# Four-wheel lunar rover test bed

**Who needs it and why**
- Our research group measures wheel slip and slope climbing on dry sand. We need a small rover whose four wheels are each driven and steered separately.
- We build it ourselves, one a year.

**What it must do**
- Drive ahead, sideways and round on the spot. Change from straight ahead to sideways within 3 s.
- Keep its heading with motor power off.
- Climb 20° of sand. Run at 20 mm/s in trials and at least 150 mm/s between them.
- Keep all four wheels on the ground where the left and right wheel tracks pitch 30° apart. No wheel may fall below half its level-ground load.
- Carry 2 kg of instruments on top, held by an M6 screw.
- Record each wheel's rotation and heading, the body's attitude and how the ground twists.
- Work two hours on a charge. Batteries must come out without disturbing the electronics.

**Limits**
- Wheelbase 600 mm, as in our slip calculations, and adjustable to at least 80 mm shorter.
- 850 x 550 x 650 mm (length, width, height) on level ground, at any steering angle.
- At most 30 kg without instruments.
- At 600 mm wheelbase, a 100 mm rock passes under the body on level ground, with anything that hangs from it.
- A 250 N push straight back on a wheel that points ahead does no damage.

**Surroundings**
- Fine dry sand and dust, 0 to 40 °C, indoors and in the field.

**Safety**
- A stop button on the rover, and a stop from the operator's console.
- Motor power goes off within 1 s of losing the console. One welded contact must not keep it on.
- After a stop on a 20° slope, the rover creeps no faster than 10 mm/s.

## Design

## What the sand and the slope ask for

I work at the brief's limit: 30 kg plus 2 kg, or 314 N, which is 78 N a wheel.

- **Climbing:** 314 N x sin 20° = 107 N. On a 150 mm wheel that is 107 x 0.075 / 4 = 2.0 N m each, before sand drag. A 200 mm wheel would need 2.7 N m and lift the whole rover, and no target asks for it.
- **Steering on a hard floor:** 78 N x 0.8 friction x a 17 mm mean arm = 1.1 N m.
- **Knock:** 250 N at a wheel's edge, 37.5 mm from its middle, twists the steering by 9.4 N m. At ground level it also bends everything above.
- **Twisted ground:** tracks 30° apart put each side 15° from the body.

## Keeping four wheels loaded

| Choice | Option | At the brief's limits | Result |
|---|---|---|---|
| Suspension | Springs | A wheel moves 300 x sin 15° = 78 mm. Keeping half of 78 N there means 0.5 N/mm, which sags 157 mm at rest | Out |
| | Two rockers with a differential | At 15° the lighter wheel keeps 0.5 - 320 x tan 15° / 600 = 36% of its side's load, against 50% on the level | Chosen |
| Differential | Balance bar across the body | Works, but sweeps space outside the body | Out |
| | Three mitre gears | Fits inside, between the batteries | Chosen |
| Wheel motor | Inboard of the wheel | With wheels sideways, 600 + 2 x (37.5 + 85) = 845 mm before any coupling; the limit is 850 | Out |
| | Inside the drum | Wheel sweep sets the length: 765 mm | Chosen |
| Steering reduction | Planetary only | The 9.4 N m knock drives it backwards, so it needs a brake | Out |
| | Worm pair | Lead angle 3.6° against a friction angle near 6° | Chosen |

The rockers swing ±20° about a line 320 mm up, and rubber-sleeved posts stop them. One wheel's share acting alone puts 78 N x 0.3 m = 23 N m on the differential, but the knock makes up to 250 N x 0.32 m = 80 N m at the pivot. The idler gear turns freely, so it passes on only what the other rocker's wheels hold before one lifts, 157 N x 0.3 m = 47 N m. The differential is sized for that. On module 2 gears with 30 teeth it is about 1810 N at the 26 mm mean tooth radius:

- **Gears:** 1810 / (12 x 1.73 x 0.39) is about 220 MPa at the tooth root. Plain C45 gears of this size are good for 30 N m, so these are case-hardened 16MnCr5, which allows about 400 MPa.
- **Keys:** 47 N m / 8 mm = 5900 N, on 11 x 2 mm of key, is 267 MPa. The key's C45 yields above 400.
- **Idler shaft:** both side gears push it the same way, with 3620 N, 20 mm above its bush. That is 72 N m over 402 mm³, or 180 MPa. The keyseat about doubles it, and 303 yields near 240, so this shaft is hardened 420.
- **Idler bush:** 3620 / (16 x 24) x (1 + 6 x 32 / 24) = 85 MPa at its edge, too much for sintered bronze. Solid bronze bears about 120 at rest.
- **Dowels:** a side plate takes 1810 N, 89 mm from its middle, or 161 N m. Floor and top frame share both, so the worst dowel has 1680 N across and 905 N along, 1900 N together. On 4 mm that is 150 MPa, close to where a soft pin yields, so the dowels are hardened.

Dowels in the side plates hold the mesh, and a shim behind each side gear sets its backlash.

## A motor inside a wheel full of sand

The 27 W motor has a 196:1 gearhead and sits in a 50 mm sleeve. Two 50 x 65 x 7 bearings on the sleeve carry the wheel, so the gearhead's shaft carries none of the ground load. An Oldham coupling of dog, acetal slider and cap lets the wheel float 0.5 mm across the shaft.

41 mN m x 196 x 0.75, less 0.3 for the felt seal, gives 5.7 N m. I rate it at 5. Four wheels then push 267 N, against the 107 N of the slope. The current limit allows 10 N m.

The bearings' outer rings turn, so they must stay tight in the aluminium hub. The bore is 0.025 mm under size. At 40 °C the hub outgrows the steel by about 0.015 mm, and 0.010 remains.

## Steering over the wheel's middle

The leg runs down outside the wheel and the steering axis passes through the wheel's centre, so a straight push on the middle of the tread does not turn it. The 11 W motor gives 12 mN m x 28 x 0.8 x 40 x 0.34 = 3.7 N m. It is rated at 3.5, with 8 at the current limit. Travel is ±90°, and turning on the spot needs 63°. A pin stops it at ±95°, in a slot that opens downward so that sand falls out.

The knock sets the shaft. At ground level, 250 N puts 51 N m on the lower bearing and 46 N m on the step to 12 mm. Over 170 mm³ that is 271 MPa. The sharp step about doubles it, so the shaft is hardened 420, which yields above 1000. The worm's thrust is 9.4 N m / 20 mm = 470 N, and its 6001 bearing is allowed 590.

## Arms that slide

Each arm is a 30 x 25 x 2 tube in a channel-shaped guide. Bolt holes at 32 mm pitch give three settings, with wheelbases of 600, 545 and 489 mm. The knock bends the arm by 250 N x 287 mm = 72 N m at the guide's mouth, about 43 MPa. Sleeves round the bolts keep the tube from being crushed.

## One rover a year: plate, bar and tube

No piece repays a mould, so shapes suit a saw, a laser, a lathe and a mill.

| Pieces | Material | Process | What it asks of the shape |
|---|---|---|---|
| Drum, discs, hub, motor sleeve, pivot housing, worm cap | 6061-T6 | Turned; drum teeth milled | Related seats cut in one chucking |
| Drive dog, drive cap, pivot boss | 7075-T6 | Turned, then milled or broached | Keyways open at the end |
| Drive slider, idler steady | Acetal | Milled | Rounded inner corners on the slider |
| Steering, half and idler shafts | Stainless 420 | Turned, hardened, ground | Seats stepped by diameter |
| Worm shaft, stop posts, crush sleeves | Stainless 303 | Turned | Round stock |
| Steering housings, legs, arm guides, side plates | 6061-T6 | Milled | Corner radii for the cutter |
| Arms, rails, corner posts | 6061-T6 | Sawn, drilled; arm ends milled | Stock sections |
| Floor, top frame, tray, rocker plates, battery nests | 6061-T6 | Laser-cut | Flat; precise holes and shallow recesses machined after |
| Skins, deck, battery straps | 5052-H32 | Laser-cut; skins and straps folded | Small bend radii |
| Leg covers, switch box, rear stop box | PA12 | Powder printed | Rooms open on one side |

Motors, bearings, mitre gears, worm pairs, potentiometers, batteries, computer, camera and switches are bought. All ball bearings have rubber seals.

## Power, stopping and cables

Two 12.8 V, 9 Ah batteries in series hold 230 Wh. Two relays in series feed the motors. There is a stop button at each end, as one at the front cannot be seen from behind. Their first contacts are in series and open one relay, and their second contacts likewise open the other, so either button opens both. A timer opens both 0.5 s after the computer's heartbeat ends. The computer beats only while the console answers. Wheel motors are then shorted, and the worms hold the steering.

Each corner has two free cable loops, 350 mm to the wheel and 190 mm to the steering motor, clipped at their moving ends. Encoders read the wheels, potentiometers read the headings and the rocker angle, and an attitude sensor reads the body.

## Putting it together and opening it again

The differential goes on the floor first, then the side plates with their half shafts, the rails, batteries, tray, top frame, skins and deck. Wheels and steering heads are built as units, plugged into the arms and keyed to the body with the rockers. Cables are threaded through their glands before the switch box and skins go on.

For a battery, one skin and one end rail come off. Six screws hold each skin from outside, and it draws off endways under the deck. A skin shut in by the deck would need camera and antenna lifted off too. At 545 and 489 mm wheelbase that is still so, as the steering motors then stand 6 and 22 mm in the skin's way; at 600 mm it clears them by 10. The strap is released and the battery slides out under the tray.

## Against the brief

| Target | Verdict |
|---|---|
| Ahead, sideways, on the spot; change in 3 s | Met by travel, ±90°, and by rating: 90° at 50°/s, 1.8 s, with 3.5 against 1.1 N m on a hard floor; turning in sand to be tested |
| Heading held without power | Met at rest: the worm's lead angle is 3.6°, its friction angle near 6°. While the rover creeps or is shaken, to be tested |
| 20° sand | Torque met, 5 against 2.0 N m; grip to be tested |
| 20 and 150 mm/s | Top speed met, 209 mm/s; steady 20 mm/s to be tested |
| Tracks 30° apart, half load | Met with the body level: 40° available; 71% of level load at 30°. Where one track is level and the other pitches 30°, all weight taken at the pivots would leave 38%. But by adding up the pieces, about 13 of the 32 kg is in wheels, legs and steering heads, some 135 mm up. The mean height is then (13 x 135 + 19 x 320) / 32 = 245 mm, and 0.5 - 245 x tan 30° / 600 = 26%, or 53% of level load. That is close: wheel loads to be tested with the instruments on. At 489 mm, with the pivot 32 mm lower, the same sum gives 47%: missed, so the pivot must come lower still |
| 2 kg, M6 | Met: 20 N bends the deck less than 0.3 mm; a knock on a tall instrument is to be tested, as magnets hold the deck down |
| Recording | A sensor is fitted for each reading; the recording itself to be tested |
| Two hours | To be tested; allows a mean of 115 W |
| Battery access | Met at 600 mm wheelbase: boards and computer stay, and so does the deck with camera and antenna, as the skins are screwed on from outside. Missed for camera and antenna at 545 and 489 mm, where the steering motors block the skin and the deck must come off first, until the skins are notched for the motors and their lower screws moved |
| Wheelbase | Met: 600 mm, down to 489 |
| Envelope | Met: 765 x 475 x 557 mm with wheels swept |
| 30 kg | Met on estimates: 23.8 kg assumed in the program, about 26 by adding up the pieces; to be weighed |
| 100 mm rock | Met as drawn, at 600 mm with wheels ahead: cables hang to about 120. With wheels sideways the loops are slacker; to be tested |
| 250 N push | By the sums above, the differential holds the 47 N m that reaches it. Shaft, arm and worm bearing hold. Steering bearings, head joint, wheel gearhead, rocker stops, the differential and the floor under it to be tested. At ground level the push also turns the wheel with 250 N x 75 mm = 19 N m, against 10 at the current limit: the gearhead must be shown to bear that, or get a slip clutch |
| Sand, 0 to 40 °C | Hub fit holds at nominal sizes only: a ring may be 0.013 mm under size, and 0.010 is left at 40 °C. Each hub must be bored to its measured rings; seals to be tested |
| Stop button and console stop | Buttons met, one at each end; the console's stop, by ending the heartbeat, to be tested |
| Power off in 1 s | Timer 0.5 s; whole chain to be tested |
| One welded contact | Met: the second relay opens |
| Creep under 10 mm/s | To be tested; estimate 6, to be worked out from the motor's winding resistance |

These weak spots stay open:
- With no wheel brakes, the rover creeps on a slope after a stop. Above 10 mm/s it needs them.
- A sideways push of 250 N at the front of a tread twists the steering by 250 N x 75 mm = 19 N m. That puts 940 N on the worm's bearing, above its 590. The brief asks only for a push straight back; to bear this one too, a stronger thrust bearing must go in.
- The legs end 35 mm above the ground, which limits sinking. The group is to be asked how deep its wheels sink.
- Only 5 mm separates tread and leg plate, so a stone can jam there. The plate must go higher or get a scraper.
- The shortest wheelbase lowers the body 32 mm, and the cables then clear only about 88. The brief sets 100 at 600 mm only.

design.py (build123d, millimetres) builds the pieces and their assembly, and ends with product, the parts list, where each made piece names the folder of its shop programs. Part 1 of 3:

FILE: design.py
"""Four-wheel lunar rover test bed: two rockers on a differential, four driven and steered wheels. x forward, y left, z up."""

from collections import defaultdict, namedtuple
from math import acos, atan2, copysign, cos, degrees, dist, hypot, pi, radians, sin, sqrt, tan

from build123d import *


# ---------------------------------------------------------------- axes
WHEELBASE, TRACK = 600, 310
WHEEL_D, WHEEL_W = 150, 75
AXLE_Z, WORM_Z, PIVOT_Z = WHEEL_D / 2, 226, 320
ROCK, STEER, STEER_STOP = 20, 90, 95  # travel each way
CORNERS = [(f"{end} {side}", sx, sy) for end, sx in (("front", 1), ("rear", -1)) for side, sy in (("left", 1), ("right", -1))]

# ---------------------------------------------------------------- hole charts and turned outlines
PITCH = {2: 0.4, 2.5: 0.45, 3: 0.5, 4: 0.7, 5: 0.8, 6: 1, 12: 1.5, 16: 1.5}
CLEAR = {2: 2.4, 2.5: 2.9, 3: 3.4, 4: 4.5, 5: 5.5, 6: 6.6}
SUNK = 2.24  # head of an ISO 10642 screw, in diameters
SLIP = 0.04  # comes off every pilot
TIGHT = 0.012  # interference of a pressed outer ring; half of it for an inner ring
X, Y, Z = Vector(1, 0, 0), Vector(0, 1, 0), Vector(0, 0, 1)
BELOW, ABOVE = (Align.CENTER, Align.CENTER, Align.MAX), (Align.CENTER, Align.CENTER, Align.MIN)

# kind: tap (blind), nut (tapped through), clear, sunk, drill, flat (flat bottom) or ream; out: the way the mouth looks
Holes = namedtuple("Holes", "kind size depth out points")


def polar(r, angle):
    return r * cos(radians(angle)), r * sin(radians(angle))


def circle_of(d, count, z, first=0):
    return [(*polar(d / 2, first + 360 * k / count), z) for k in range(count)]


def corners(x, y, z):
    return [(sx * x, sy * y, z) for sx in (1, -1) for sy in (1, -1)]


def level(points, z):
    return [(p[0], p[1], z) for p in points]


def mouths(holes):
    return [Plane(origin=p, z_dir=holes.out).location for p in holes.points]


def cut_holes(*chart):
    for holes in chart:
        kind, size, depth = holes[:3]
        with Locations(*mouths(holes)):
            Cylinder((CLEAR[size] if kind in ("clear", "sunk") else size) / 2, depth, align=BELOW, mode=Mode.SUBTRACT)
            if kind == "tap":
                Cylinder((size - PITCH[size]) / 2, depth + 3 * PITCH[size], align=BELOW, mode=Mode.SUBTRACT)
            if kind == "sunk":
                Cone(size / 2, SUNK * size / 2, (SUNK - 1) * size / 2, align=BELOW, mode=Mode.SUBTRACT)


def outline(*steps):
    """(radius, z) along cylinders (diameter, from z, to z, chamfer at from, chamfer at to); a bore's chamfers are negative."""
    points = []
    for d, z0, z1, *edges in steps:
        c0, c1 = edges or (0, 0)
        points += [(d / 2 - c0, z0), (d / 2, z0 + abs(c0)), (d / 2, z1 - abs(c1)), (d / 2 - c1, z1)]
    return [p for k, p in enumerate(points) if k == 0 or dist(p, points[k - 1]) > 1e-6]


def half_section(outer, inner=None):
    with BuildSketch(Plane.XZ) as section:
        with BuildLine():
            Polyline(*outer, *(inner or [(0, outer[0][1]), (0, outer[-1][1])])[::-1], close=True)
        make_face()
    return section.sketch


def turned(outer, inner=None):
    revolve(half_section(outer, inner), Axis.Z)


def relief(d, sunk_d, z0, z1):
    """A shallow relief between two bearing seats, with 2 mm ramps."""
    return [(d / 2, z0), (sunk_d / 2, z0 + 2), (sunk_d / 2, z1 - 2), (d / 2, z1)]


def cut_section(points):
    with BuildSketch(Plane.XZ) as section:
        with BuildLine():
            Polyline(*points, close=True)
        make_face()
    revolve(section.sketch, Axis.Z, mode=Mode.SUBTRACT)


def cut_groove(d, floor_d, z0, z1):
    cut_section([(d / 2, z0), (floor_d / 2, z0), (floor_d / 2, z1), (d / 2, z1)])


# DIN 6885 keys by width: depth in the shaft, depth in the hub
KEY_DEPTH = {3: (1.8, 1.4), 4: (2.5, 1.8), 5: (3, 2.3)}
Key = namedtuple("Key", "shaft width length z")


def key_plane(key):
    return Plane(origin=(key.shaft / 2 - KEY_DEPTH[key.width][0], 0, key.z), x_dir=Z, z_dir=X)


def cut_keyseat(key):
    with BuildSketch(key_plane(key)) as seat:
        SlotOverall(key.length, key.width)
    extrude(seat.sketch, key.width, mode=Mode.SUBTRACT)


def keyway_reach(key):
    return key.shaft / 2 + KEY_DEPTH[key.width][1]


def cut_keyway(key, z0, z1):
    with Locations((0, 0, z0)):
        Box(keyway_reach(key), key.width, z1 - z0, align=(Align.MIN, Align.CENTER, Align.MIN), mode=Mode.SUBTRACT)


# ---------------------------------------------------------------- wheel: z runs outboard from the wheel's middle
TEETH, TOOTH_H, TOOTH_LAND, GULLET_R = 36, 4.5, 1, 4  # round gullets
DISC_D, DISC_T, DISC_STEP = 144, 3, 1
FACE = WHEEL_W / 2
DRUM_END = FACE - DISC_T
DRUM_BORE, DRUM_ROOM, DRUM_RING = 124, 136.5, 11
DRUM_PCD = 133
DRUM_OUT = outline((WHEEL_D, -DRUM_END, DRUM_END))
DRUM_IN = outline((DRUM_BORE, -DRUM_END, DRUM_END, -0.5, -0.5))
DRUM_RECESS = (DRUM_BORE, DRUM_ROOM, DRUM_RING - DRUM_END, DRUM_END - DRUM_RING)
DRUM_HOLES = [Holes("tap", 3, 8.5, s * Z, circle_of(DRUM_PCD, 6, s * DRUM_END)) for s in (1, -1)]

WHEEL_BEARING = (50, 65, 7)  # 6810
BEARING_OUT, BEARING_IN = 27, -29  # far faces of the two bearings
GEARHEAD_Z, SLEEVE_END = -31, -34
LEG_IN, LEG_OUT, LEG_W, LEG_TOP = 40, 50, 80, 92
SLEEVE_FLANGE, SLEEVE_PILOT, SLEEVE_BORE, SLEEVE_PCD = 68, 46, 40, 58
MOTOR_PILOT, MOTOR_PCD = 16, 26  # 32 mm gearhead face
SLEEVE_OUT = outline((50, SLEEVE_END, BEARING_OUT, 0.8, 0), (53.5, BEARING_OUT, BEARING_OUT + 2), (SLEEVE_FLANGE, BEARING_OUT + 2, LEG_IN, 0.4, 0.8),
                     (SLEEVE_PILOT - SLIP, LEG_IN, LEG_IN + 3, 0, 0.5))
SLEEVE_IN = outline((MOTOR_PILOT, SLEEVE_END, GEARHEAD_Z, -0.3, 0), (SLEEVE_BORE, GEARHEAD_Z, LEG_IN + 3, 0, -0.5))
SLEEVE_RELIEF = relief(50, 49.4, BEARING_IN + 9, BEARING_OUT - 9)
SLEEVE_GROOVE = (50, 47, BEARING_IN - 2.15, BEARING_IN)  # DIN 471
SLEEVE_HOLES = [Holes("nut", 4, LEG_IN - BEARING_OUT - 2, Z, circle_of(SLEEVE_PCD, 6, LEG_IN)),
                Holes("sunk", 3, GEARHEAD_Z - SLEEVE_END, -Z, circle_of(MOTOR_PCD, 4, SLEEVE_END, 45))]

CAP_D, CAP_T, NUB_D, NUB_H, CAP_PCD = 85, 4.5, 18, 8, 75
HUB_END, HUB_FLANGE_T, HUB_D, HUB_LIP = DISC_STEP - DRUM_END, 9, 70, 61.5
HUB_OUT = outline((CAP_D, HUB_END, HUB_END + HUB_FLANGE_T, 0.5, 0.5), (HUB_D, HUB_END + HUB_FLANGE_T, BEARING_OUT + 1.5, 0, 0.5))
HUB_SEAT = WHEEL_BEARING[1] - 0.025
HUB_IN = outline((HUB_SEAT, HUB_END, BEARING_OUT, -0.6, 0), (HUB_LIP, BEARING_OUT, BEARING_OUT + 1.5))
HUB_RELIEF = relief(HUB_SEAT, 65.6, BEARING_IN + 9, BEARING_OUT - 9)
HUB_HOLES = [Holes("nut", 4, HUB_FLANGE_T, -Z, circle_of(CAP_PCD, 6, HUB_END))]
HUB_SPACER_OUT = outline((HUB_SEAT - 0.1, BEARING_IN + 7, BEARING_OUT - 7, 0.3, 0.3))  # between the outer rings
HUB_SPACER_IN = outline((HUB_LIP, BEARING_IN + 7, BEARING_OUT - 7, -0.3, -0.3))
SPIGOT_END = BEARING_IN + 0.03  # the inner disc clamps both outer rings and their spacer against the hub's lip

INNER_DISC_OUT = outline((DISC_D, -FACE, -DRUM_END, 0.5, 0), (DRUM_BORE - 0.1, -DRUM_END, HUB_END, 0, 0.3), (HUB_SEAT - SLIP, HUB_END, SPIGOT_END, 0, 0.3))
INNER_DISC_IN = outline((HUB_LIP, -FACE, SPIGOT_END, -0.4, 0))
INNER_DISC_HOLES = [Holes("sunk", 3, DISC_T, -Z, circle_of(DRUM_PCD, 6, -FACE)), Holes("clear", 4, DISC_T + DISC_STEP, -Z, circle_of(CAP_PCD, 6, -FACE))]
OUTER_DISC_OUT = outline((DRUM_BORE - 0.1, -HUB_END, DRUM_END, 0.3, 0), (DISC_D, DRUM_END, FACE, 0, 0.5))
FELT_SEAT = FACE - 2
OUTER_DISC_IN = outline((DRUM_BORE - 6, -HUB_END, FELT_SEAT), (SLEEVE_FLANGE + 1, FELT_SEAT, FACE, 0, -0.3))
OUTER_DISC_HOLES = [Holes("sunk", 3, DISC_T, Z, circle_of(DRUM_PCD, 6, FACE))]
FELT_BORE, FELT_D, FELT_T = SLEEVE_FLANGE - 2.2, 82, 3  # soft felt, squeezed 14% on the sleeve

CAP_FACE, CAP_END, CAP_INSIDE = -FACE - CAP_T, -FACE - CAP_T - NUB_H, SLEEVE_END - 1
CAP_OUT = outline((NUB_D, CAP_END, CAP_FACE, 1.5, 0), (CAP_D, CAP_FACE, -FACE, 1, 0), (HUB_LIP - SLIP, -FACE, CAP_INSIDE, 0, 0.5))
# An Oldham coupling inside the cap lets the wheel float across the gearhead's shaft and along it. The keyed dog's lugs slide along x in the slider,
# whose ears slide along y in the cap; their flanks bear 14 MPa at the peak torque
DRIVE_KEY, FLOAT, JAW_W, JAW_PLAY = Key(8, 3, 12, -41), 0.5, 15, 0.1
SLIDER_D, SLIDER_T, SLIDER_R, SLIDER_PLAY, NOTCH_X, EAR_Y = 42, 4, 2, 0.2, 11.5, 28
DOG_HUB, DOG_FACE, DOG_FLANGE_T, DOG_END, DOG_SET_Z = 14, SLEEVE_END - 0.8, 1.2, CAP_END + 2.5, -44.5
DOG_BACK, LUG_X = DOG_FACE - DOG_FLANGE_T, NOTCH_X + SLIDER_R + FLOAT
SLIDER_LOW = DOG_BACK - SLIDER_PLAY - SLIDER_T
CAP_ROOM, CAP_FLOOR, EAR_POCKET = SLIDER_D + 4, SLIDER_LOW - SLIDER_PLAY, (JAW_W, 2 * (EAR_Y + FLOAT))
LUG_END = CAP_FLOOR + FLOAT
DOG_OUT = outline((DOG_HUB, DOG_END, LUG_END, 0.5, 0), (SLIDER_D, LUG_END, DOG_FACE, 0.4, 0.3))
DOG_IN = outline((DRIVE_KEY.shaft, DOG_END, DOG_FACE, -0.3, -0.4))
DOG_HOLES = [Holes("nut", 3, DOG_HUB / 2, -X, [(-DOG_HUB / 2, 0, DOG_SET_Z)])]
SLIDER_HOLES = [Holes("drill", DOG_HUB + 2 * FLOAT, SLIDER_T, Z, [(0, 0, SLIDER_LOW + SLIDER_T)])]
CAP_HOLES = [Holes("sunk", 4, CAP_T, -Z, circle_of(CAP_PCD, 6, CAP_FACE)), Holes("flat", DOG_HUB + 2 * FLOAT, CAP_FLOOR - DOG_END + FLOAT, Z, [(0, 0, CAP_FLOOR)])]

LEG_PLATE_T, LEG_REBATE = 12, 2
LEG_SCREWS_X = (-32, -13, 13, 32)
COVER_W, COVER_H, COVER_TOP, COVER_WALL, COVER_SEAT = 48, 11, 79, 1.5, 5
COVER_RIBS, COVER_RIB_W, COVER_RIB_H = range(7, 70, 15), 4, 0.8
COVER_SCREWS = [(s * 14, 44) for s in (1, -1)]
HOOD_W, HOOD_H, HOOD_FROM = 26, 14.5, 62
WHEEL_CABLE, STEER_CABLE = 8, 5
# A rubber-lined P-clip, one size under its cable, grips the moving end of each loop: the liner and the jacket each give 0.5
CLIP_UNDER, CLIP_LINER, CLIP_BAND, CLIP_W, CLIP_REACH, LEG_CLIP_Y = 1, 1.5, 0.5, 9, 6, 68
CLIP_T = 2 * CLIP_BAND
CLIP_AXIS = {cable: (cable - CLIP_UNDER) / 2 + CLIP_LINER + CLIP_BAND for cable in (WHEEL_CABLE, STEER_CABLE)}
# The cover presses a split grommet round the cable and onto the leg; a notch at its lowest point drains it
ARCH_W, ARCH_WALL, ARCH_LIP, WEEP = 11, 2 * COVER_WALL, 1.2, (3, 1)
LEG_POCKET, LEG_POCKET_Y, LEG_POCKET_R = (68, 22, 6), 64, 6.5
LEG_HOLES = [Holes("sunk", 4, LEG_OUT - LEG_IN, Z, circle_of(SLEEVE_PCD, 6, LEG_OUT)),
             Holes("clear", 4, LEG_OUT - LEG_IN - LEG_REBATE, Z, [(x, LEG_TOP - LEG_PLATE_T / 2, LEG_OUT) for x in LEG_SCREWS_X]),
             Holes("tap", 3, 6, Z, level(COVER_SCREWS, LEG_OUT)),
             Holes("nut", 4, LEG_OUT - LEG_IN - LEG_POCKET[2], Z, [(WHEEL_CABLE / 2 + CLIP_REACH, LEG_CLIP_Y, LEG_OUT)])]
LEG_REGISTER = 3.5


def gullet():
    """The first tooth's trailing corner, the gullet's centre, the foot of the long flank and the next tooth's corner."""
    tip, middle, half_land = WHEEL_D / 2, WHEEL_D / 2 - TOOTH_H + GULLET_R, degrees(TOOTH_LAND / WHEEL_D)
    corner, following = polar(tip, half_land), polar(tip, 360 / TEETH - half_land)
    centre = polar(middle, half_land + degrees(acos((tip**2 + middle**2 - GULLET_R**2) / (2 * tip * middle))))
    toward = degrees(atan2(following[1] - centre[1], following[0] - centre[0]) + acos(GULLET_R / dist(centre, following)))
    return corner, centre, tuple(Vector(centre) + Vector(polar(GULLET_R, toward)))[:2], following


def make_drum():
    corner, centre, foot, following = gullet()
    beyond = [Vector(p) * 1.05 for p in (following, corner)]
    with BuildSketch() as gap:
        with BuildLine():
            ThreePointArc(corner, Vector(centre) - Vector(centre).normalized() * GULLET_R, foot)
            Polyline(foot, following, *beyond, corner)
        make_face()
    with BuildPart() as drum:
        turned(DRUM_OUT, DRUM_IN)
        with BuildSketch():
            with PolarLocations(0, TEETH):
                add(gap.sketch)
        extrude(amount=FACE, both=True, mode=Mode.SUBTRACT)
        cut_groove(*DRUM_RECESS)
        cut_holes(*DRUM_HOLES)
    return drum.part


def make_inner_disc():
    with BuildPart() as disc:
        turned(INNER_DISC_OUT, INNER_DISC_IN)
        cut_holes(*INNER_DISC_HOLES)
    return disc.part


def make_outer_disc():
    with BuildPart() as disc:
        turned(OUTER_DISC_OUT, OUTER_DISC_IN)
        cut_holes(*OUTER_DISC_HOLES)
    return disc.part


def make_felt_seal():
    with BuildPart() as seal:
        with BuildSketch():
            Circle(FELT_D / 2)
            Circle(FELT_BORE / 2, mode=Mode.SUBTRACT)
        extrude(amount=FELT_T)
    return seal.part


def make_wheel_hub():
    with BuildPart() as hub:
        turned(HUB_OUT, HUB_IN)
        cut_section(HUB_RELIEF)
        cut_holes(*HUB_HOLES)
    return hub.part


def make_hub_spacer():
    with BuildPart() as spacer:
        turned(HUB_SPACER_OUT, HUB_SPACER_IN)
    return spacer.part


def make_drive_cap():
    with BuildPart() as cap:
        turned(CAP_OUT)
        with BuildSketch(Plane.XY.offset(CAP_FLOOR)):
            Circle(CAP_ROOM / 2)
            RectangleRounded(*EAR_POCKET, SLIDER_R)
        extrude(amount=CAP_INSIDE - CAP_FLOOR, mode=Mode.SUBTRACT)
        cut_holes(*CAP_HOLES)
    return cap.part


def make_drive_dog():
    with BuildPart() as dog:
        turned(DOG_OUT, DOG_IN)
        with BuildSketch(Plane.XY.offset(LUG_END)):
            Rectangle(2 * SLIDER_D, 2 * SLIDER_D)
            Rectangle(2 * SLIDER_D, JAW_W - JAW_PLAY, mode=Mode.SUBTRACT)
            Rectangle(2 * LUG_X, JAW_W)
            Circle(DOG_HUB / 2, mode=Mode.SUBTRACT)
        extrude(amount=DOG_BACK - LUG_END, mode=Mode.SUBTRACT)
        cut_keyway(DRIVE_KEY, DOG_END, DOG_FACE)
        cut_holes(*DOG_HOLES)
    return dog.part


def make_drive_slider():
    with BuildPart() as slider:
        with BuildSketch(Plane.XY.offset(SLIDER_LOW)) as sketch:
            Circle(SLIDER_D / 2)
            Rectangle(JAW_W - JAW_PLAY, 2 * EAR_Y)
            fillet(sketch.vertices().filter_by_position(Axis.X, -JAW_W, JAW_W), SLIDER_R)
            with Locations(*[(s * (NOTCH_X + SLIDER_D / 2), 0) for s in (1, -1)]):
                RectangleRounded(SLIDER_D, JAW_W, SLIDER_R, mode=Mode.SUBTRACT)
        extrude(amount=SLIDER_T)
        cut_holes(*SLIDER_HOLES)
    return slider.part


def make_motor_sleeve():
    with BuildPart() as sleeve:
        turned(SLEEVE_OUT, SLEEVE_IN)
        cut_section(SLEEVE_RELIEF)
        cut_groove(*SLEEVE_GROOVE)
        cut_holes(*SLEEVE_HOLES)
    return sleeve.part


def make_leg():
    with BuildPart() as leg:
        with BuildSketch(Plane.XY.offset(LEG_IN)):
            Circle(LEG_W / 2)
            Rectangle(LEG_W, LEG_TOP, align=(Align.CENTER, Align.MIN))
        extrude(amount=LEG_OUT - LEG_IN)
        with Locations((0, LEG_TOP - LEG_PLATE_T / 2, LEG_IN)):
            Box(LEG_W, LEG_PLATE_T, LEG_REBATE, align=ABOVE, mode=Mode.SUBTRACT)
        with Locations((0, 0, LEG_IN)):
            Cylinder(SLEEVE_PILOT / 2, LEG_REGISTER, align=ABOVE, mode=Mode.SUBTRACT)
            Cylinder(SLEEVE_BORE / 2, LEG_OUT - LEG_IN, align=ABOVE, mode=Mode.SUBTRACT)
        with BuildSketch(Plane.XY.offset(LEG_IN)):
            with Locations((0, LEG_POCKET_Y)):
                RectangleRounded(*LEG_POCKET[:2], LEG_POCKET_R)
        extrude(amount=LEG_POCKET[2], mode=Mode.SUBTRACT)
        cut_holes(*LEG_HOLES)
    return leg.part


def hump(width, height, length):
    """A low vault along y on z = 0, domed round the origin."""
    with BuildPart() as vault:
        with BuildSketch(Plane.XZ):
            Ellipse(width / 2, height)
            Rectangle(width, height, align=(Align.CENTER, Align.MIN), mode=Mode.INTERSECT)
        extrude(amount=-length)
        with BuildSketch(Plane.XZ):
            Ellipse(width / 2, height)
            Rectangle(width, height, align=(Align.MIN, Align.MIN), mode=Mode.INTERSECT)
        revolve(axis=Axis.Z, revolution_arc=-180)
    return vault.part


def arch(y, width, low=0):
    """Across the wheel's cable: round over it, and straight down to the leg."""
    with BuildSketch(Plane.XZ.offset(-y)) as shape:
        with Locations((0, CLIP_AXIS[WHEEL_CABLE])):
            Circle(width / 2)
            Rectangle(width, CLIP_AXIS[WHEEL_CABLE] - low, align=(Align.CENTER, Align.MAX))
        with Locations((0, low)):
            Rectangle(width, width, align=(Align.CENTER, Align.MAX), mode=Mode.SUBTRACT)
    return shape.sketch


def make_leg_cover():
    (outside, room), (hood, hood_room) = [(hump(width, height, length), hump(width - 2 * COVER_WALL, height - COVER_WALL, length - ARCH_WALL))
                                          for width, height, length in ((COVER_W, COVER_H, COVER_TOP), (HOOD_W, HOOD_H, COVER_TOP - HOOD_FROM))]
    with BuildPart() as cover:
        add(outside)
        with BuildSketch(*[Plane.XZ.offset(-y) for y in COVER_RIBS]):
            Ellipse(COVER_W / 2 + COVER_RIB_H, COVER_H + COVER_RIB_H)
            Rectangle(2 * COVER_W, 2 * COVER_H, align=(Align.CENTER, Align.MIN), mode=Mode.INTERSECT)
        extrude(amount=COVER_RIB_W / 2, both=True)
        with Locations((0, HOOD_FROM)):
            add(hood)
            add(hood_room, mode=Mode.SUBTRACT)
        add(room, mode=Mode.SUBTRACT)
        with Locations(*COVER_SCREWS):
            bosses = Cylinder(4.5, COVER_H, align=ABOVE, mode=Mode.PRIVATE)
        add(bosses & outside)
        extrude(arch(COVER_TOP, ARCH_W), ARCH_WALL, mode=Mode.SUBTRACT)
        with Locations((0, -COVER_W / 2)):
            Box(WEEP[0], 4 * COVER_WALL, WEEP[1], align=ABOVE, mode=Mode.SUBTRACT)
        with Locations(*level(COVER_SCREWS, COVER_SEAT)):
            Cylinder(3.2, COVER_H, align=ABOVE, mode=Mode.SUBTRACT)
        cut_holes(Holes("clear", 3, COVER_SEAT, Z, level(COVER_SCREWS, COVER_SEAT)))
    return cover.part


# ---------------------------------------------------------------- rocker: z runs outboard from the rover's middle, y is up from the pivot
SLOPE = 30
GUIDE_FROM, GUIDE_TO, GUIDE_H, GUIDE_IN, GUIDE_OUT = -5, 145, 46, 152, 182
ARM_OFFSET, ARM_FROM, ARM_TO, ARM_H, ARM_W, ARM_WALL = 46, 60, 268, 30, 25, 2
ARM_PLAY, ARM_LEAD, GUIDE_LEAD = 0.5, 0.8, 1.5  # the tube has this play both ways, as extruded; its bolts draw it against the guide's web
ARM_IN = GUIDE_IN + ARM_PLAY
ARM_MID, ARM_OUT = ARM_IN + ARM_W / 2, ARM_IN + ARM_W
GUIDE_WEB = GUIDE_OUT - ARM_OUT
ARM_PITCH, ARM_FIRST, ARM_WINDOW = 32, 78.5, 13
OUTER_PLATE_T, INNER_PLATE_T = 3, 4
PLATE_OUT, PLATE_IN = GUIDE_OUT + OUTER_PLATE_T, GUIDE_IN - INNER_PLATE_T
PLATE_EDGE = ARM_OFFSET + GUIDE_H / 2
PLATE_X, PLATE_Y = PLATE_EDGE / sin(radians(SLOPE)), PLATE_EDGE / cos(radians(SLOPE))
GUIDE_SCREWS = [(0, 19), (87, 19), (111, 19), (0, -19), (87, -19)]
TONGUE_L, TONGUE_LEAD, TONGUE_PLAY = 39, 0.7, 0.08  # retaining compound fills the play
MOUTH_H, MOUTH_W, MOUTH_R, MOUTH_L = 26.4, 21.4, 4.2, TONGUE_L + 0.5  # the tube's end is milled to size for the head's tongue
TONGUE_SCREWS = [(ARM_TO - back, side) for back in (5, 14) for side in (7, -7)]
ARM_STOPS = [ARM_FIRST + ARM_PITCH * (k + 0.5) for k in range(5)]
ARM_WINDOWS = [ARM_FIRST + ARM_PITCH * k for k in range(6)]
HIDDEN_BOLT, OPEN_BOLT = ARM_STOPS[:2]
CRUSH_D, CRUSH_L = 7, ARM_W - ARM_WALL  # a sleeve round each bolt keeps the tube from being crushed
CRUSH_OUT, CRUSH_IN = outline((CRUSH_D - SLIP, 0, CRUSH_L, 0, 0.4)), outline((4.2, 0, CRUSH_L))
BAR_L, BAR_W, BAR_PITCH, BAR_AT, BAR_INSET = 34, 10, 24, 0, 6.5
STOP_R, STOP_D, STOP_L, BUFFER_D, BUFFER_L = 56, 10, 24, 15, 22  # a post on the rocker meets two rubber-sleeved posts on the body
BOSS_D, BOSS_END, BOSS_FLANGE, BOSS_FLANGE_T, BOSS_PCD = 30, 195, 46, 8, 38


def on_arm(along, across=0, side=1):
    """A point of the rocker's plane from its place along an arm and across it."""
    c, s = polar(1, SLOPE)
    return side * (along * c + (ARM_OFFSET + across) * s), (ARM_OFFSET + across) * c - along * s


def on_bar(along, side):
    c, s = polar(1, SLOPE)
    return side * (along * c + (PLATE_EDGE - BAR_INSET) * s), along * s - (PLATE_EDGE - BAR_INSET) * c


PLATE_SCREWS = [on_arm(*p, side) for side in (1, -1) for p in GUIDE_SCREWS]
BAR_SCREWS = [on_bar(BAR_AT + s * BAR_PITCH / 2, side) for side in (1, -1) for s in (1, -1)]
GUIDE_HOLES = [Holes("tap", 4, 8, Z, level(GUIDE_SCREWS, GUIDE_OUT)), Holes("tap", 4, 8, -Z, level(GUIDE_SCREWS, GUIDE_IN)),
               Holes("sunk", 4, GUIDE_WEB, Z, [(HIDDEN_BOLT, 0, GUIDE_OUT)]), Holes("clear", 4, GUIDE_WEB, Z, [(OPEN_BOLT, 0, GUIDE_OUT)]),
               Holes("drill", 3, GUIDE_WEB, Z, [(GUIDE_TO - 5, 0, GUIDE_OUT)])]
ARM_HOLES = [Holes("drill", ARM_WINDOW, ARM_W, Z, [(x, 0, ARM_W / 2) for x in ARM_WINDOWS]),
             Holes("drill", 4.2, ARM_W, Z, [(x, 0, ARM_W / 2) for x in ARM_STOPS]), Holes("clear", 3, ARM_WALL, Z, level(TONGUE_SCREWS, ARM_W / 2)),
             Holes("drill", CRUSH_D, ARM_WALL, -Z, [(x, 0, -ARM_W / 2) for x in ARM_STOPS[:4]])]  # the sleeves go in at all three settings
BAR_HOLES = [Holes("tap", 3, 8, s * Z, [(x * BAR_PITCH / 2, 0, z) for x in (1, -1)]) for s, z in ((1, GUIDE_OUT), (-1, GUIDE_IN))]
OUTER_PLATE_HOLES = [Holes("clear", 4, OUTER_PLATE_T, Z, level(PLATE_SCREWS, PLATE_OUT)), Holes("clear", 3, OUTER_PLATE_T, Z, level(BAR_SCREWS, PLATE_OUT)),
                     Holes("drill", BOSS_D + 0.3, OUTER_PLATE_T, Z, [(0, 0, PLATE_OUT)])]
INNER_PLATE_HOLES = [Holes("clear", 4, INNER_PLATE_T, Z, level(PLATE_SCREWS, GUIDE_IN)), Holes("clear", 3, INNER_PLATE_T, Z, level(BAR_SCREWS, GUIDE_IN)),
                     Holes("clear", 4, INNER_PLATE_T, Z, circle_of(BOSS_PCD, 6, GUIDE_IN, 30)), Holes("clear", 5, INNER_PLATE_T, Z, [(0, -STOP_R, GUIDE_IN)]),
                     Holes("drill", 22, INNER_PLATE_T, Z, [(*on_arm(x, 0, s), GUIDE_IN) for s in (1, -1) for x in (30, 62, HIDDEN_BOLT, OPEN_BOLT)]),
                     Holes("drill", 40, INNER_PLATE_T, Z, [(s * 50, -18, GUIDE_IN) for s in (1, -1)]), Holes("ream", BOSS_D, INNER_PLATE_T, Z, [(0, 0, GUIDE_IN)])]
STOP_OUT = outline((STOP_D, -STOP_L, 0, 1, 0.3))
STOP_HOLES = [Holes("tap", 5, 12, Z, [(0, 0, 0)])]

# the half shaft and its housing
PIVOT_BEARING = (20, 42, 12)  # 6004
PIVOT_IN, PIVOT_OUT = 58, 136  # far faces of the two bearings
MITRE_MODULE, MITRE_TEETH, MITRE_FACE, MITRE_FRONT, MITRE_BACK, MITRE_HUB = 2, 30, 12, 23, 46, 40
MITRE_KEY, BOSS_KEY = Key(16, 5, 16, 35), Key(16, 5, 40, 168)
MITRE_SET_Z = 39.5
# Each gear's keyway is timed to a tooth gap within 0.25 degree, and a half shaft's two keyseats are cut in line, so the body stands level within 0.25 degree;
# the clearance holes at each pivot boss trim 0.7 degree more. A shim behind each side gear, chosen from 0.1 to 1, sets the backlash
MITRE_BACKLASH, SHIM_D, SHIM_T = 0.12, 22, 0.5
MITRE_SEAT = MITRE_BACK + SHIM_T
SIDE_IN, SIDE_OUT, SIDE_W = 110, 120, 90
HOUSING_PILOT, HOUSING_FLANGE, HOUSING_FLANGE_T, HOUSING_PCD = 52, 72, 6, 62
HALF_SHAFT_OUT = outline((16 - SLIP / 2, MITRE_FRONT + 1, MITRE_SEAT, 0.8, 0), (25, MITRE_SEAT, PIVOT_IN, 0.4, 0.4), (20, PIVOT_IN, PIVOT_OUT - 0.3, 0, 0.8),
                         (16 - SLIP / 2, PIVOT_OUT - 0.3, BOSS_END - 0.5, 0, 0.8))
HALF_SHAFT_RELIEF = relief(20, 19.4, PIVOT_IN + 14, PIVOT_OUT - 14)
HALF_SHAFT_HOLES = [Holes("tap", 6, 14, Z, [(0, 0, BOSS_END - 0.5)])]
PIVOT_SPACER_OUT = outline((25, PIVOT_IN + 12, PIVOT_OUT - 12, 0.3, 0.3))
PIVOT_SPACER_IN = outline((20.2, PIVOT_IN + 12, PIVOT_OUT - 12, -0.3, -0.3))
HOUSING_OUT = outline((50, PIVOT_IN - 6, SIDE_IN - HOUSING_FLANGE_T, 0.5, 0), (HOUSING_FLANGE, SIDE_IN - HOUSING_FLANGE_T, SIDE_IN, 0.5, 0.5),
                      (HOUSING_PILOT - SLIP, SIDE_IN, PIVOT_OUT + 2, 0, 1))
HOUSING_IN = outline((42 - TIGHT, PIVOT_IN - 6, PIVOT_OUT, -0.8, 0), (37, PIVOT_OUT, PIVOT_OUT + 2))
HOUSING_RELIEF = relief(42 - TIGHT, 42.6, PIVOT_IN + 14, PIVOT_OUT - 14)
HOUSING_GROOVE = (42 - TIGHT, 44.5, PIVOT_IN - 1.85, PIVOT_IN)  # DIN 472
HOUSING_HOLES = [Holes("clear", 4, HOUSING_FLANGE_T, -Z, circle_of(HOUSING_PCD, 4, SIDE_IN - HOUSING_FLANGE_T, 45))]
BOSS_OUT = outline((26, PIVOT_OUT, PLATE_IN - BOSS_FLANGE_T, 0.3, 0), (BOSS_FLANGE, PLATE_IN - BOSS_FLANGE_T, PLATE_IN, 0.4, 0.4), (BOSS_D - SLIP, PLATE_IN, BOSS_END, 0, 1.5))
BOSS_IN = outline((16, PIVOT_OUT, BOSS_END, -0.6, -0.3))
BOSS_HOLES = [Holes("nut", 4, BOSS_FLANGE_T, -Z, circle_of(BOSS_PCD, 6, PLATE_IN - BOSS_FLANGE_T, 30))]
WASHER_T = 3
WASHER_OUT, WASHER_IN = outline((22, 0, WASHER_T, 0, 0.8)), outline((CLEAR[6], 0, WASHER_T))


def arm_mouth():
    with BuildSketch(Plane.YZ.offset(ARM_TO)) as mouth:
        RectangleRounded(MOUTH_H, MOUTH_W, MOUTH_R)
    return mouth.sketch


def make_arm():
    with BuildPart() as arm:
        with BuildSketch(Plane.YZ.offset(ARM_FROM)):
            Rectangle(ARM_H, ARM_W)
            Rectangle(ARM_H - 2 * ARM_WALL, ARM_W - 2 * ARM_WALL, mode=Mode.SUBTRACT)
        extrude(amount=ARM_TO - ARM_FROM)
        chamfer(arm.faces().sort_by(Axis.X)[0].outer_wire().edges(), ARM_LEAD)
        extrude(arm_mouth(), -MOUTH_L, mode=Mode.SUBTRACT)
        cut_holes(*ARM_HOLES)
    return arm.part


def make_crush_sleeve():
    with BuildPart() as sleeve:
        turned(CRUSH_OUT, CRUSH_IN)
    return sleeve.part


def make_arm_guide(hand=1):
    with BuildPart() as guide:
        with Locations(((GUIDE_FROM + GUIDE_TO) / 2, 0, GUIDE_IN)):
            Box(GUIDE_TO - GUIDE_FROM, GUIDE_H, GUIDE_OUT - GUIDE_IN, align=ABOVE)
            Box(GUIDE_TO - GUIDE_FROM, ARM_H + ARM_PLAY, ARM_OUT - GUIDE_IN, align=ABOVE, mode=Mode.SUBTRACT)
        chamfer(guide.edges().filter_by(Axis.Z).group_by(Axis.X)[-1].sort_by(Axis.Y)[1:3], GUIDE_LEAD)
        cut_holes(*GUIDE_HOLES)
        if hand < 0:
            mirror(about=Plane.YZ, mode=Mode.REPLACE)
    return guide.part


def rhombus():
    with BuildSketch() as shape:
        Polygon((PLATE_X, 0), (0, PLATE_Y), (-PLATE_X, 0), (0, -PLATE_Y), align=None)
    return shape.sketch


def make_outer_plate():
    shape = rhombus()
    with BuildPart() as plate:
        with BuildSketch(Plane.XY.offset(GUIDE_OUT)) as sketch:
            add(shape)
            fillet(sketch.vertices(), 2)
        extrude(amount=OUTER_PLATE_T)
        cut_holes(*OUTER_PLATE_HOLES)
    return plate.part


def make_inner_plate():
    shape = rhombus()
    with BuildPart() as plate:
        with BuildSketch(Plane.XY.offset(PLATE_IN)):
            add(shape)
            for side in (1, -1):
                with Locations(on_arm(GUIDE_TO / 2, 0, side)):
                    Rectangle(GUIDE_TO, GUIDE_H, rotation=-side * SLOPE)
        extrude(amount=INNER_PLATE_T)
        cut_holes(*INNER_PLATE_HOLES)
    return plate.part


def make_spacer_bar():
    with BuildPart() as bar:
        with Locations((0, 0, GUIDE_IN)):
            Box(BAR_L, BAR_W, GUIDE_OUT - GUIDE_IN, align=ABOVE)
        cut_holes(*BAR_HOLES)
    return bar.part


def make_stop_post():
    with BuildPart() as post:
        turned(STOP_OUT)
        cut_holes(*STOP_HOLES)
    return post.part


def make_pivot_boss():
    with BuildPart() as boss:
        turned(BOSS_OUT, BOSS_IN)
        cut_keyway(BOSS_KEY, PIVOT_OUT, BOSS_END)
        cut_holes(*BOSS_HOLES)
    return boss.part


def make_half_shaft():
    with BuildPart() as shaft:
        turned(HALF_SHAFT_OUT)
        cut_section(HALF_SHAFT_RELIEF)
        cut_keyseat(MITRE_KEY)
        cut_keyseat(BOSS_KEY)
        cut_holes(*HALF_SHAFT_HOLES)
    return shaft.part


def make_pivot_spacer():
    with BuildPart() as spacer:
        turned(PIVOT_SPACER_OUT, PIVOT_SPACER_IN)
    return spacer.part


def make_pivot_housing():
    with BuildPart() as housing:
        turned(HOUSING_OUT, HOUSING_IN)
        cut_section(HOUSING_RELIEF)
        cut_groove(*HOUSING_GROOVE)
        cut_holes(*HOUSING_HOLES)
    return housing.part


def make_end_washer():
    with BuildPart() as washer:
        turned(WASHER_OUT, WASHER_IN)
    return washer.part


# ---------------------------------------------------------------- steering: the origin is on the steering axis at the worm's height, y is outboard
HEAD_H, HEAD_W, CHEEK, HEAD_NOSE, NOSE_R, GAP_X = 50, 54, 5, 55, 22, 20
HEAD_TOP, HEAD_SIDE = HEAD_H / 2, HEAD_W / 2
WINDOW_W, WINDOW_R, WINDOW_DEPTH = 38, 2.5, 14  # round corners
ROOM_LOW, ROOM_HIGH, ROOM_BACK, ROOM_R = -13.5, 17.5, -22, 8.5
WORM_MODULE, WORM_TEETH, WORM_PD, WORM_L, WORM_FACE, PRESSURE, BACKLASH = 1, 40, 16, 22, 10, 20, 0.08  # a stock pair
WORM_X = (WORM_MODULE * WORM_TEETH + WORM_PD) / 2
WORM_LEAD, WORM_DEPTH = pi * WORM_MODULE, 2.25 * WORM_MODULE
WORM_ROOT_GAP = WORM_LEAD / 2 + BACKLASH - 2.5 * WORM_MODULE * tan(radians(PRESSURE))
LOWER_BEARING, UPPER_BEARING = (15, 32, 9), (12, 24, 6)  # 6002 and 6901
# The 6001 at the motor is clamped and takes the worm's thrust both ways (470 N at a knock, against a quarter of 2360); the 686 floats
WORM_END_BEARING, WORM_MOTOR_BEARING = (6, 13, 5), (12, 28, 8)
LOWER_TOP, LOWER_LIP = LOWER_BEARING[2] - HEAD_TOP, 29
WORM_SEAT, WORM_PEEP, WORM_PORT, WORM_LIP, STEER_MOTOR_PCD = HEAD_SIDE - 0.8, 9, 24.5, 4 - HEAD_SIDE, 38
BLOCK_W, BLOCK_H, BLOCK_SCREW, BLOCK_ROOM, BLOCK_ROOF, BLOCK_SINK = 32, 14, 11.5, 20, 4, 2.5
# Each potentiometer's shaft is gripped on its flat by a set screw; the case centres itself on it and is screwed down last
POT_PILOT, POT_FLOAT, POT_SCREW, POT_SHAFT, POT_FLAT = 8, 0.5, 11.5, 4, 1.5
POT_REACH, POT_SET, POT_TIP, POT_BORE_DEPTH = 4.5, 7, 10, 6.5
STOP_CAP_D, STOP_CAP_T, STOP_CAP_PCD = 50, 7, 41
# The stop pin stands in a blind hole of the flange, captive under the slot's roof. The slot opens downward from the cap, so that sand falls out of it;
# the peak torque puts 570 N on the pin
PIN_R, PIN_DEPTH, PIN_SLOT, PIN_SLOT_DEPTH = 14, 8, 4.4, 3.5
FLANGE_D, FLANGE_PILOT, FLANGE_PCD = 58, 30, 44
FLANGE_TOP, FLANGE_LOW, FLANGE_SEAT = -HEAD_TOP - STOP_CAP_T - 1, AXLE_Z + LEG_TOP - WORM_Z, -51
LEG_PLATE_R, LEG_PLATE_EDGE, LEG_PLATE_LOW = 36, LEG_IN + LEG_REBATE, FLANGE_LOW - LEG_PLATE_T
SPACER_H = 3.5
FLANGE_KEY, WORM_WHEEL_KEY = Key(15, 5, 14, -42), Key(12, 4, 18, 1)

SHOULDER = Vector(on_arm(ARM_TO)[0] - WHEELBASE / 2, ARM_MID - TRACK / 2, on_arm(ARM_TO)[1] + PIVOT_Z - WORM_Z)
UP_ARM, ACROSS_ARM = Vector(-cos(radians(SLOPE)), 0, sin(radians(SLOPE))), Vector(sin(radians(SLOPE)), 0, cos(radians(SLOPE)))
TONGUE_H, TONGUE_W = MOUTH_H - TONGUE_PLAY, MOUTH_W - TONGUE_PLAY
HEAD_CLIP_X = -33
CHEEK_SCREWS, SEAM_W, SEAM_DEPTH = [(16.5, 21), (16.5, -21), (-29, 10), (-36, -7)], 1, 0.3
SEAM_Y, NOSE_SEAM_X = HEAD_SIDE - CHEEK - SEAM_W / 2, GAP_X + SEAM_W / 2
HEAD_HOLES = [Holes("nut", 2.5, HEAD_TOP - ROOM_HIGH, Z, corners(BLOCK_SCREW, BLOCK_SCREW, HEAD_TOP)),
              Holes("tap", 3, 6, -Z, circle_of(STOP_CAP_PCD, 4, -HEAD_TOP, 45)),
              Holes("nut", 3, CHEEK, -Y, [(WORM_X + x, -HEAD_SIDE, z) for x, z, _ in circle_of(STEER_MOTOR_PCD, 4, 0)]),
              Holes("tap", 3, 9, Y, [tuple(SHOULDER + UP_ARM * (ARM_TO - a) + ACROSS_ARM * b + Y * (TONGUE_W / 2)) for a, b in TONGUE_SCREWS]),
              Holes("tap", 4, 10.5, -Y, [(HEAD_CLIP_X, -HEAD_SIDE, -STEER_CABLE / 2 - CLIP_REACH)]),
              Holes("tap", 3, 6, Y, [(x, HEAD_SIDE, z) for x, z in CHEEK_SCREWS]),
              Holes("drill", ARM_WINDOW, HEAD_W, -Y, [(p.X, -HEAD_SIDE, p.Z) for p in [SHOULDER + UP_ARM * (ARM_TO - ARM_WINDOWS[-1])]])]

SHAFT_NUT_Z = ROOM_HIGH + UPPER_BEARING[2]
BLOCK_TOP = HEAD_TOP + BLOCK_H
SHAFT_TOP, SHAFT_NECK, SHAFT_NECK_Z = BLOCK_TOP - POT_REACH, 8.8, SHAFT_NUT_Z + 6.2
STEER_SHAFT_OUT = outline((15 - SLIP / 2, FLANGE_SEAT + 0.5, FLANGE_TOP, 0.8, 0), (20, FLANGE_TOP, -HEAD_TOP, 0.3, 0.3), (15, -HEAD_TOP, LOWER_TOP - 0.2, 0, 0.5),
                          (12, LOWER_TOP - 0.2, SHAFT_NUT_Z - 1.8, 0, 0.5), (10, SHAFT_NUT_Z - 1.8, SHAFT_NECK_Z, 0, 0.6), (SHAFT_NECK, SHAFT_NECK_Z, SHAFT_TOP, 0, 0.3))
STEER_SHAFT_GROOVE = (10, SHAFT_NECK, SHAFT_NUT_Z - 1.8, SHAFT_NUT_Z - 0.3)
STEER_SHAFT_HOLES = [Holes("tap", 6, 14, -Z, [(0, 0, FLANGE_SEAT + 0.5)]), Holes("ream", POT_SHAFT, POT_BORE_DEPTH, Z, [(0, 0, SHAFT_TOP)]),
                     Holes("nut", 3, SHAFT_NECK / 2, -X, [(-SHAFT_NECK / 2, 0, BLOCK_TOP - POT_SET)])]
SPACER_OUT, SPACER_IN = outline((17.5, 0, SPACER_H, 0.3, 0.3)), outline((12.1, 0, SPACER_H))
WORM_WHEEL_LOW, WORM_WHEEL_HIGH, WORM_WHEEL_HUB = LOWER_TOP + SPACER_H, ROOM_HIGH - SPACER_H, 22
WORM_WHEEL_OUT = outline((WORM_WHEEL_HUB, WORM_WHEEL_LOW, -WORM_FACE / 2, 0.5, 0), (WORM_MODULE * (WORM_TEETH + 3), -WORM_FACE / 2, WORM_FACE / 2),
                         (WORM_WHEEL_HUB, WORM_FACE / 2, WORM_WHEEL_HIGH, 0, 0.5))
WORM_WHEEL_IN = outline((12, WORM_WHEEL_LOW, WORM_WHEEL_HIGH, -0.5, -0.3))
# along the worm, z is outboard
WORM_BODY, WORM_SET_Z, WORM_BORE, WORM_BORE_DEPTH = 16, -17, 6, 19
WORM_SPINDLE, WORM_HUB, WORM_HUB_L = 8, 13, 7
WORM_PIN, WORM_PIN_L, WORM_PIN_FREE, WORM_PIN_WALL = 3, 12, 3.3, 0.6  # an ISO 8752 spring pin grips worm and shaft; it takes 430 N, and shears at 6300
WORM_PIN_Z, WORM_RING = WORM_L / 2 + WORM_HUB_L / 2, WORM_LIP - WORM_MOTOR_BEARING[2]
WORM_END, WORM_SHOULDER = WORM_RING - 2, WORM_SEAT - WORM_END_BEARING[2] - 0.3
WORM_OUT = outline((WORM_PD + 2 * WORM_MODULE, -WORM_L / 2, WORM_L / 2, 1.5, 1.5), (WORM_HUB, WORM_L / 2, WORM_L / 2 + WORM_HUB_L, 0, 0.4))
WORM_IN = outline((WORM_SPINDLE, -WORM_L / 2, WORM_L / 2 + WORM_HUB_L, -0.5, -0.3))
WORM_SHAFT_OUT = outline((WORM_MOTOR_BEARING[0] + TIGHT / 2, WORM_END, WORM_LIP, 0.3, 0), (WORM_BODY, WORM_LIP, -WORM_L / 2, 0.5, 0.5),
                         (WORM_SPINDLE - SLIP / 2, -WORM_L / 2, WORM_SHOULDER, 0, 0.3), (WORM_END_BEARING[0] + TIGHT / 2, WORM_SHOULDER, HEAD_SIDE, 0, 0.4))
WORM_GROOVE = (WORM_MOTOR_BEARING[0] + TIGHT / 2, 11.5, WORM_RING - 1.1, WORM_RING)  # DIN 471
WORM_HOLES = [Holes("ream", WORM_BORE, WORM_BORE_DEPTH, -Z, [(0, 0, WORM_END)]), Holes("nut", 3, WORM_BODY / 2, X, [(WORM_BODY / 2, 0, WORM_SET_Z)]),
              Holes("drill", WORM_PIN, WORM_SPINDLE, X, [(WORM_SPINDLE / 2, 0, WORM_PIN_Z)])]
WORM_CAP_D, WORM_CAP_T, STEER_MOTOR_PILOT = 44, 8, 19
STEER_MOTOR_Z = -HEAD_SIDE - WORM_CAP_T
WORM_CAP_OUT = outline((WORM_CAP_D, STEER_MOTOR_Z, -HEAD_SIDE, 0.3, 0.3))
WORM_CAP_IN = outline((STEER_MOTOR_PILOT, STEER_MOTOR_Z, WORM_END, -0.3, 0), (WORM_PORT, WORM_END, WORM_RING), (WORM_MOTOR_BEARING[1], WORM_RING, -HEAD_SIDE, 0, -0.3))
WORM_CAP_HOLES = [Holes("clear", 3, WORM_CAP_T, -Z, circle_of(STEER_MOTOR_PCD, 4, STEER_MOTOR_Z))]

STOP_CAP_LOW = -HEAD_TOP - STOP_CAP_T
STOP_CAP_OUT = outline((STOP_CAP_D, STOP_CAP_LOW, -HEAD_TOP, 0.5, 0.3))
STOP_CAP_IN = outline((21, STOP_CAP_LOW, -HEAD_TOP - 0.6, -0.4, 0), (27.5, -HEAD_TOP - 0.6, -HEAD_TOP))
STOP_CAP_HOLES = [Holes("sunk", 3, STOP_CAP_T, -Z, circle_of(STOP_CAP_PCD, 4, STOP_CAP_LOW, 45))]
# flange, shaft and worm wheel have their keys on x, which is fitted outboard
FLANGE_OUT = outline((FLANGE_PILOT - SLIP, FLANGE_LOW - 3, FLANGE_LOW, 0.5, 0), (FLANGE_D, FLANGE_LOW, FLANGE_TOP, 0.4, (FLANGE_D - STOP_CAP_D) / 2))  # the rim sheds sand
FLANGE_IN = outline((24, FLANGE_LOW - 3, FLANGE_SEAT), (15, FLANGE_SEAT, FLANGE_TOP, 0, -0.5))
FLANGE_HOLES = [Holes("tap", 5, 10, -Z, circle_of(FLANGE_PCD, 4, FLANGE_LOW, 45)), Holes("ream", 4, 6, -Z, [(FLANGE_PCD / 2, 0, FLANGE_LOW)]),
                Holes("ream", 4, PIN_DEPTH, Z, [(-PIN_R, 0, FLANGE_TOP)])]

LEG_PLATE_HOLES = [Holes("sunk", 5, LEG_PLATE_T, -Z, circle_of(FLANGE_PCD, 4, LEG_PLATE_LOW, 45)),
                   Holes("flat", 4.1, 6.2, Z, [(0, FLANGE_PCD / 2, FLANGE_LOW)]),
                   Holes("tap", 4, 9.5, Y, [(x, LEG_PLATE_EDGE, FLANGE_LOW - LEG_PLATE_T / 2) for x in LEG_SCREWS_X])]
BLOCK_HOLES = [Holes("clear", 2.5, BLOCK_H, Z, corners(BLOCK_SCREW, BLOCK_SCREW, BLOCK_TOP)), Holes("flat", 5, BLOCK_SINK, Z, corners(BLOCK_SCREW, BLOCK_SCREW, BLOCK_TOP)),
               Holes("drill", POT_PILOT + POT_FLOAT, BLOCK_ROOF, Z, [(0, 0, BLOCK_TOP)]), Holes("tap", 2, 5, Z, [(s * (POT_SCREW + 1), 0, BLOCK_TOP) for s in (1, -1)]),
               Holes("clear", 3, (BLOCK_W - BLOCK_ROOM) / 2 + 0.5, -Y, [(0, -BLOCK_W / 2, BLOCK_TOP - POT_SET)])]


def head_side():
    """The housing's outline in x and z, without its tongue."""
    heel = SHOULDER - ACROSS_ARM * (ARM_H / 2 + 2)
    brow = SHOULDER + ACROSS_ARM * ((HEAD_TOP - SHOULDER.Z) / ACROSS_ARM.Z)
    chin = heel - UP_ARM * ((HEAD_TOP + heel.Z) / UP_ARM.Z)
    with BuildSketch() as side:
        Polygon((HEAD_NOSE, -HEAD_TOP), (HEAD_NOSE, HEAD_TOP), *[(p.X, p.Z) for p in (brow, heel, chin)], align=None)
        fillet(side.vertices().group_by(Axis.X)[-1], NOSE_R)
    return side.sketch


def make_steering_housing(hand=1):
    side, middle = head_side(), (ROOM_LOW + ROOM_HIGH) / 2
    with BuildPart() as head:
        with BuildSketch(Plane.XZ):
            add(side)
        extrude(amount=HEAD_SIDE, both=True)
        with BuildSketch(Plane(origin=SHOULDER, x_dir=Y, z_dir=UP_ARM)):
            RectangleRounded(TONGUE_W, TONGUE_H, MOUTH_R)
        extrude(amount=TONGUE_L)
        chamfer(head.faces().sort_by(Axis((0, 0, 0), UP_ARM))[-1].edges(), TONGUE_LEAD)
        with BuildSketch(Plane.YZ.offset(ROOM_BACK)):
            with Locations((0, middle)):
                RectangleRounded(HEAD_W - 2 * CHEEK, ROOM_HIGH - ROOM_LOW, ROOM_R)
        extrude(amount=HEAD_NOSE - ROOM_BACK, mode=Mode.SUBTRACT)
        with Locations((GAP_X, 0, 0)):
            Box(HEAD_NOSE, HEAD_W - 2 * CHEEK, HEAD_H, align=(Align.MIN, Align.CENTER, Align.CENTER), mode=Mode.SUBTRACT)
        with BuildSketch(Plane.XZ.offset(-HEAD_SIDE)):
            with Locations((0, middle)):
                RectangleRounded(WINDOW_W, ROOM_HIGH - ROOM_LOW, WINDOW_R)
        extrude(amount=WINDOW_DEPTH, mode=Mode.SUBTRACT)
        for d, depth in ((LOWER_BEARING[1] - TIGHT, LOWER_BEARING[2]), (LOWER_LIP, HEAD_TOP + ROOM_LOW + 1), (UPPER_BEARING[1] - TIGHT, HEAD_H)):
            cut_holes(Holes("flat", d, depth, -Z, [(0, 0, -HEAD_TOP)]))
        for d, depth in ((WORM_MOTOR_BEARING[1], HEAD_SIDE + WORM_LIP), (WORM_PORT, CHEEK + 1), (WORM_END_BEARING[1], HEAD_SIDE + WORM_SEAT), (WORM_PEEP, HEAD_W)):
            cut_holes(Holes("flat", d, depth, -Y, [(WORM_X, -HEAD_SIDE, 0)]))
        with Locations(*[(0, s * SEAM_Y, HEAD_TOP) for s in (1, -1)]):
            Box(-2 * SHOULDER.X, SEAM_W, SEAM_DEPTH, align=BELOW, mode=Mode.SUBTRACT)
        with Locations((NOSE_SEAM_X, HEAD_SIDE, 0)):
            Box(SEAM_W, 2 * SEAM_DEPTH, HEAD_H, mode=Mode.SUBTRACT)
        cut_holes(*HEAD_HOLES)
        if hand < 0:
            mirror(about=Plane.XZ, mode=Mode.REPLACE)
    return head.part


def make_steering_shaft():
    with BuildPart() as shaft:
        turned(STEER_SHAFT_OUT)
        cut_groove(*STEER_SHAFT_GROOVE)
        cut_keyseat(FLANGE_KEY)
        cut_keyseat(WORM_WHEEL_KEY)
        cut_holes(*STEER_SHAFT_HOLES)
    return shaft.part


def make_shaft_spacer():
    with BuildPart() as spacer:
        turned(SPACER_OUT, SPACER_IN)
    return spacer.part


def gap_flank(module, teeth, backlash, count=5):
    """(radius, half the gap's angle) up an involute flank, from the root to just beyond the tip."""
    pitch, involute = module * teeth / 2, lambda a: tan(a) - a
    base, root, tip = pitch * cos(radians(PRESSURE)), pitch - 1.25 * module, pitch + 1.1 * module
    radii = [root + (tip - root) * k / count for k in range(count + 1)]
    return [(r, degrees((pi * module / 2 + backlash) / (2 * pitch) - involute(radians(PRESSURE)) + involute(acos(min(1, base / r))))) for r in radii]


def gap_face(flank):
    """A tooth gap on x, from its upper flank."""
    other = [(x, -y) for x, y in flank]
    with BuildSketch() as gap:
        with BuildLine():
            Spline(*flank)
            Line(flank[-1], other[-1])
            Spline(*other)
            Line(other[0], flank[0])
        make_face()
    return gap.sketch


def hobbed_gap(z):
    """The tooth gap on x that the worm's thread sweeps in the wheel's plane z."""
    pitch, worm, rise, slope = WORM_MODULE * WORM_TEETH / 2, WORM_PD / 2, WORM_LEAD / (2 * pi), tan(radians(PRESSURE))
    deepest, shallowest = sqrt((worm + 1.25 * WORM_MODULE) ** 2 - z**2), worm - 1.6 * WORM_MODULE
    flanks = []
    for side in (1, -1):
        points = []
        for reach in [deepest + (shallowest - deepest) * k / 5 for k in range(6)]:
            r, depth = hypot(reach, z), reach - worm
            along = side * ((WORM_LEAD / 2 + BACKLASH) / 2 - (r - worm) * slope) + rise * atan2(z, reach)
            touch = depth / (side * slope * reach / r + rise * z / r**2)
            points.append(Vector(pitch - depth, touch, z).rotate(Axis.Z, degrees((along - touch) / pitch)))
        root = Vector(points[0].X, points[0].Y).normalized() * (WORM_X - deepest - 0.05) + Z * z
        flanks.append((root, points))
    (root_a, a), (root_b, b) = flanks
    with BuildLine() as gap:
        Spline(*a)
        Line(a[-1], b[-1])
        Spline(*b[::-1])
        Polyline(b[0], root_b, root_a, a[0])
    return Face(gap.wire())


def make_worm_wheel():
    """Throated, so that it bears on the worm along a line: 220 MPa at the rated torque and 330 at the peak."""
    with BuildPart() as cutter:
        loft([hobbed_gap(k * (WORM_FACE + 0.4) / 4) for k in range(-2, 3)])
    with BuildPart() as wheel:
        turned(WORM_WHEEL_OUT, WORM_WHEEL_IN)
        Torus(WORM_X, WORM_PD / 2 - WORM_MODULE, mode=Mode.SUBTRACT)
        with PolarLocations(0, WORM_TEETH):
            add(cutter.part, mode=Mode.SUBTRACT)
        cut_keyway(WORM_WHEEL_KEY, WORM_WHEEL_LOW, WORM_WHEEL_HIGH)
    return wheel.part


def make_worm():
    root, rise = WORM_PD / 2 + WORM_MODULE - WORM_DEPTH, WORM_DEPTH + 0.2
    flank = rise * tan(radians(PRESSURE))
    with BuildPart() as groove:
        with BuildSketch(Plane.XZ):
            Polygon((root, -WORM_ROOT_GAP / 2), (root + rise, -WORM_ROOT_GAP / 2 - flank), (root + rise, WORM_ROOT_GAP / 2 + flank), (root, WORM_ROOT_GAP / 2), align=None)
        with BuildLine():
            Helix(WORM_LEAD, WORM_LEAD, root)
        sweep(is_frenet=True)
    turns = int(WORM_L / 2 / WORM_LEAD) + 1
    with BuildPart() as worm:
        with Locations(Rot(0, 0, 100)):
            add(revolve(half_section(WORM_OUT, WORM_IN), Axis.Z, mode=Mode.PRIVATE))
        for k in range(-turns, turns):
            with Locations((0, 0, k * WORM_LEAD)):
                add(groove.part, mode=Mode.SUBTRACT)
        cut_holes(Holes("drill", WORM_PIN, WORM_HUB, X, [(WORM_HUB / 2, 0, WORM_PIN_Z)]))
    return worm.part


def make_worm_shaft():
    with BuildPart() as shaft:
        turned(WORM_SHAFT_OUT)
        cut_groove(*WORM_GROOVE)
        cut_holes(*WORM_HOLES)
    return shaft.part


def make_worm_cap():
    with BuildPart() as cap:
        turned(WORM_CAP_OUT, WORM_CAP_IN)
        cut_holes(*WORM_CAP_HOLES)
    return cap.part


def pin_slot():
    with BuildSketch(Plane.XY.offset(STOP_CAP_LOW)) as slot:
        with BuildLine(mode=Mode.PRIVATE) as path:
            CenterArc((0, 0), PIN_R, 270 - STEER_STOP, 2 * STEER_STOP)
        SlotArc(path.edge(), PIN_SLOT)
    return slot.sketch


def make_stop_cap():
    with BuildPart() as cap:
        turned(STOP_CAP_OUT, STOP_CAP_IN)
        extrude(pin_slot(), PIN_SLOT_DEPTH, dir=Z, mode=Mode.SUBTRACT)
        cut_holes(*STOP_CAP_HOLES)
    return cap.part
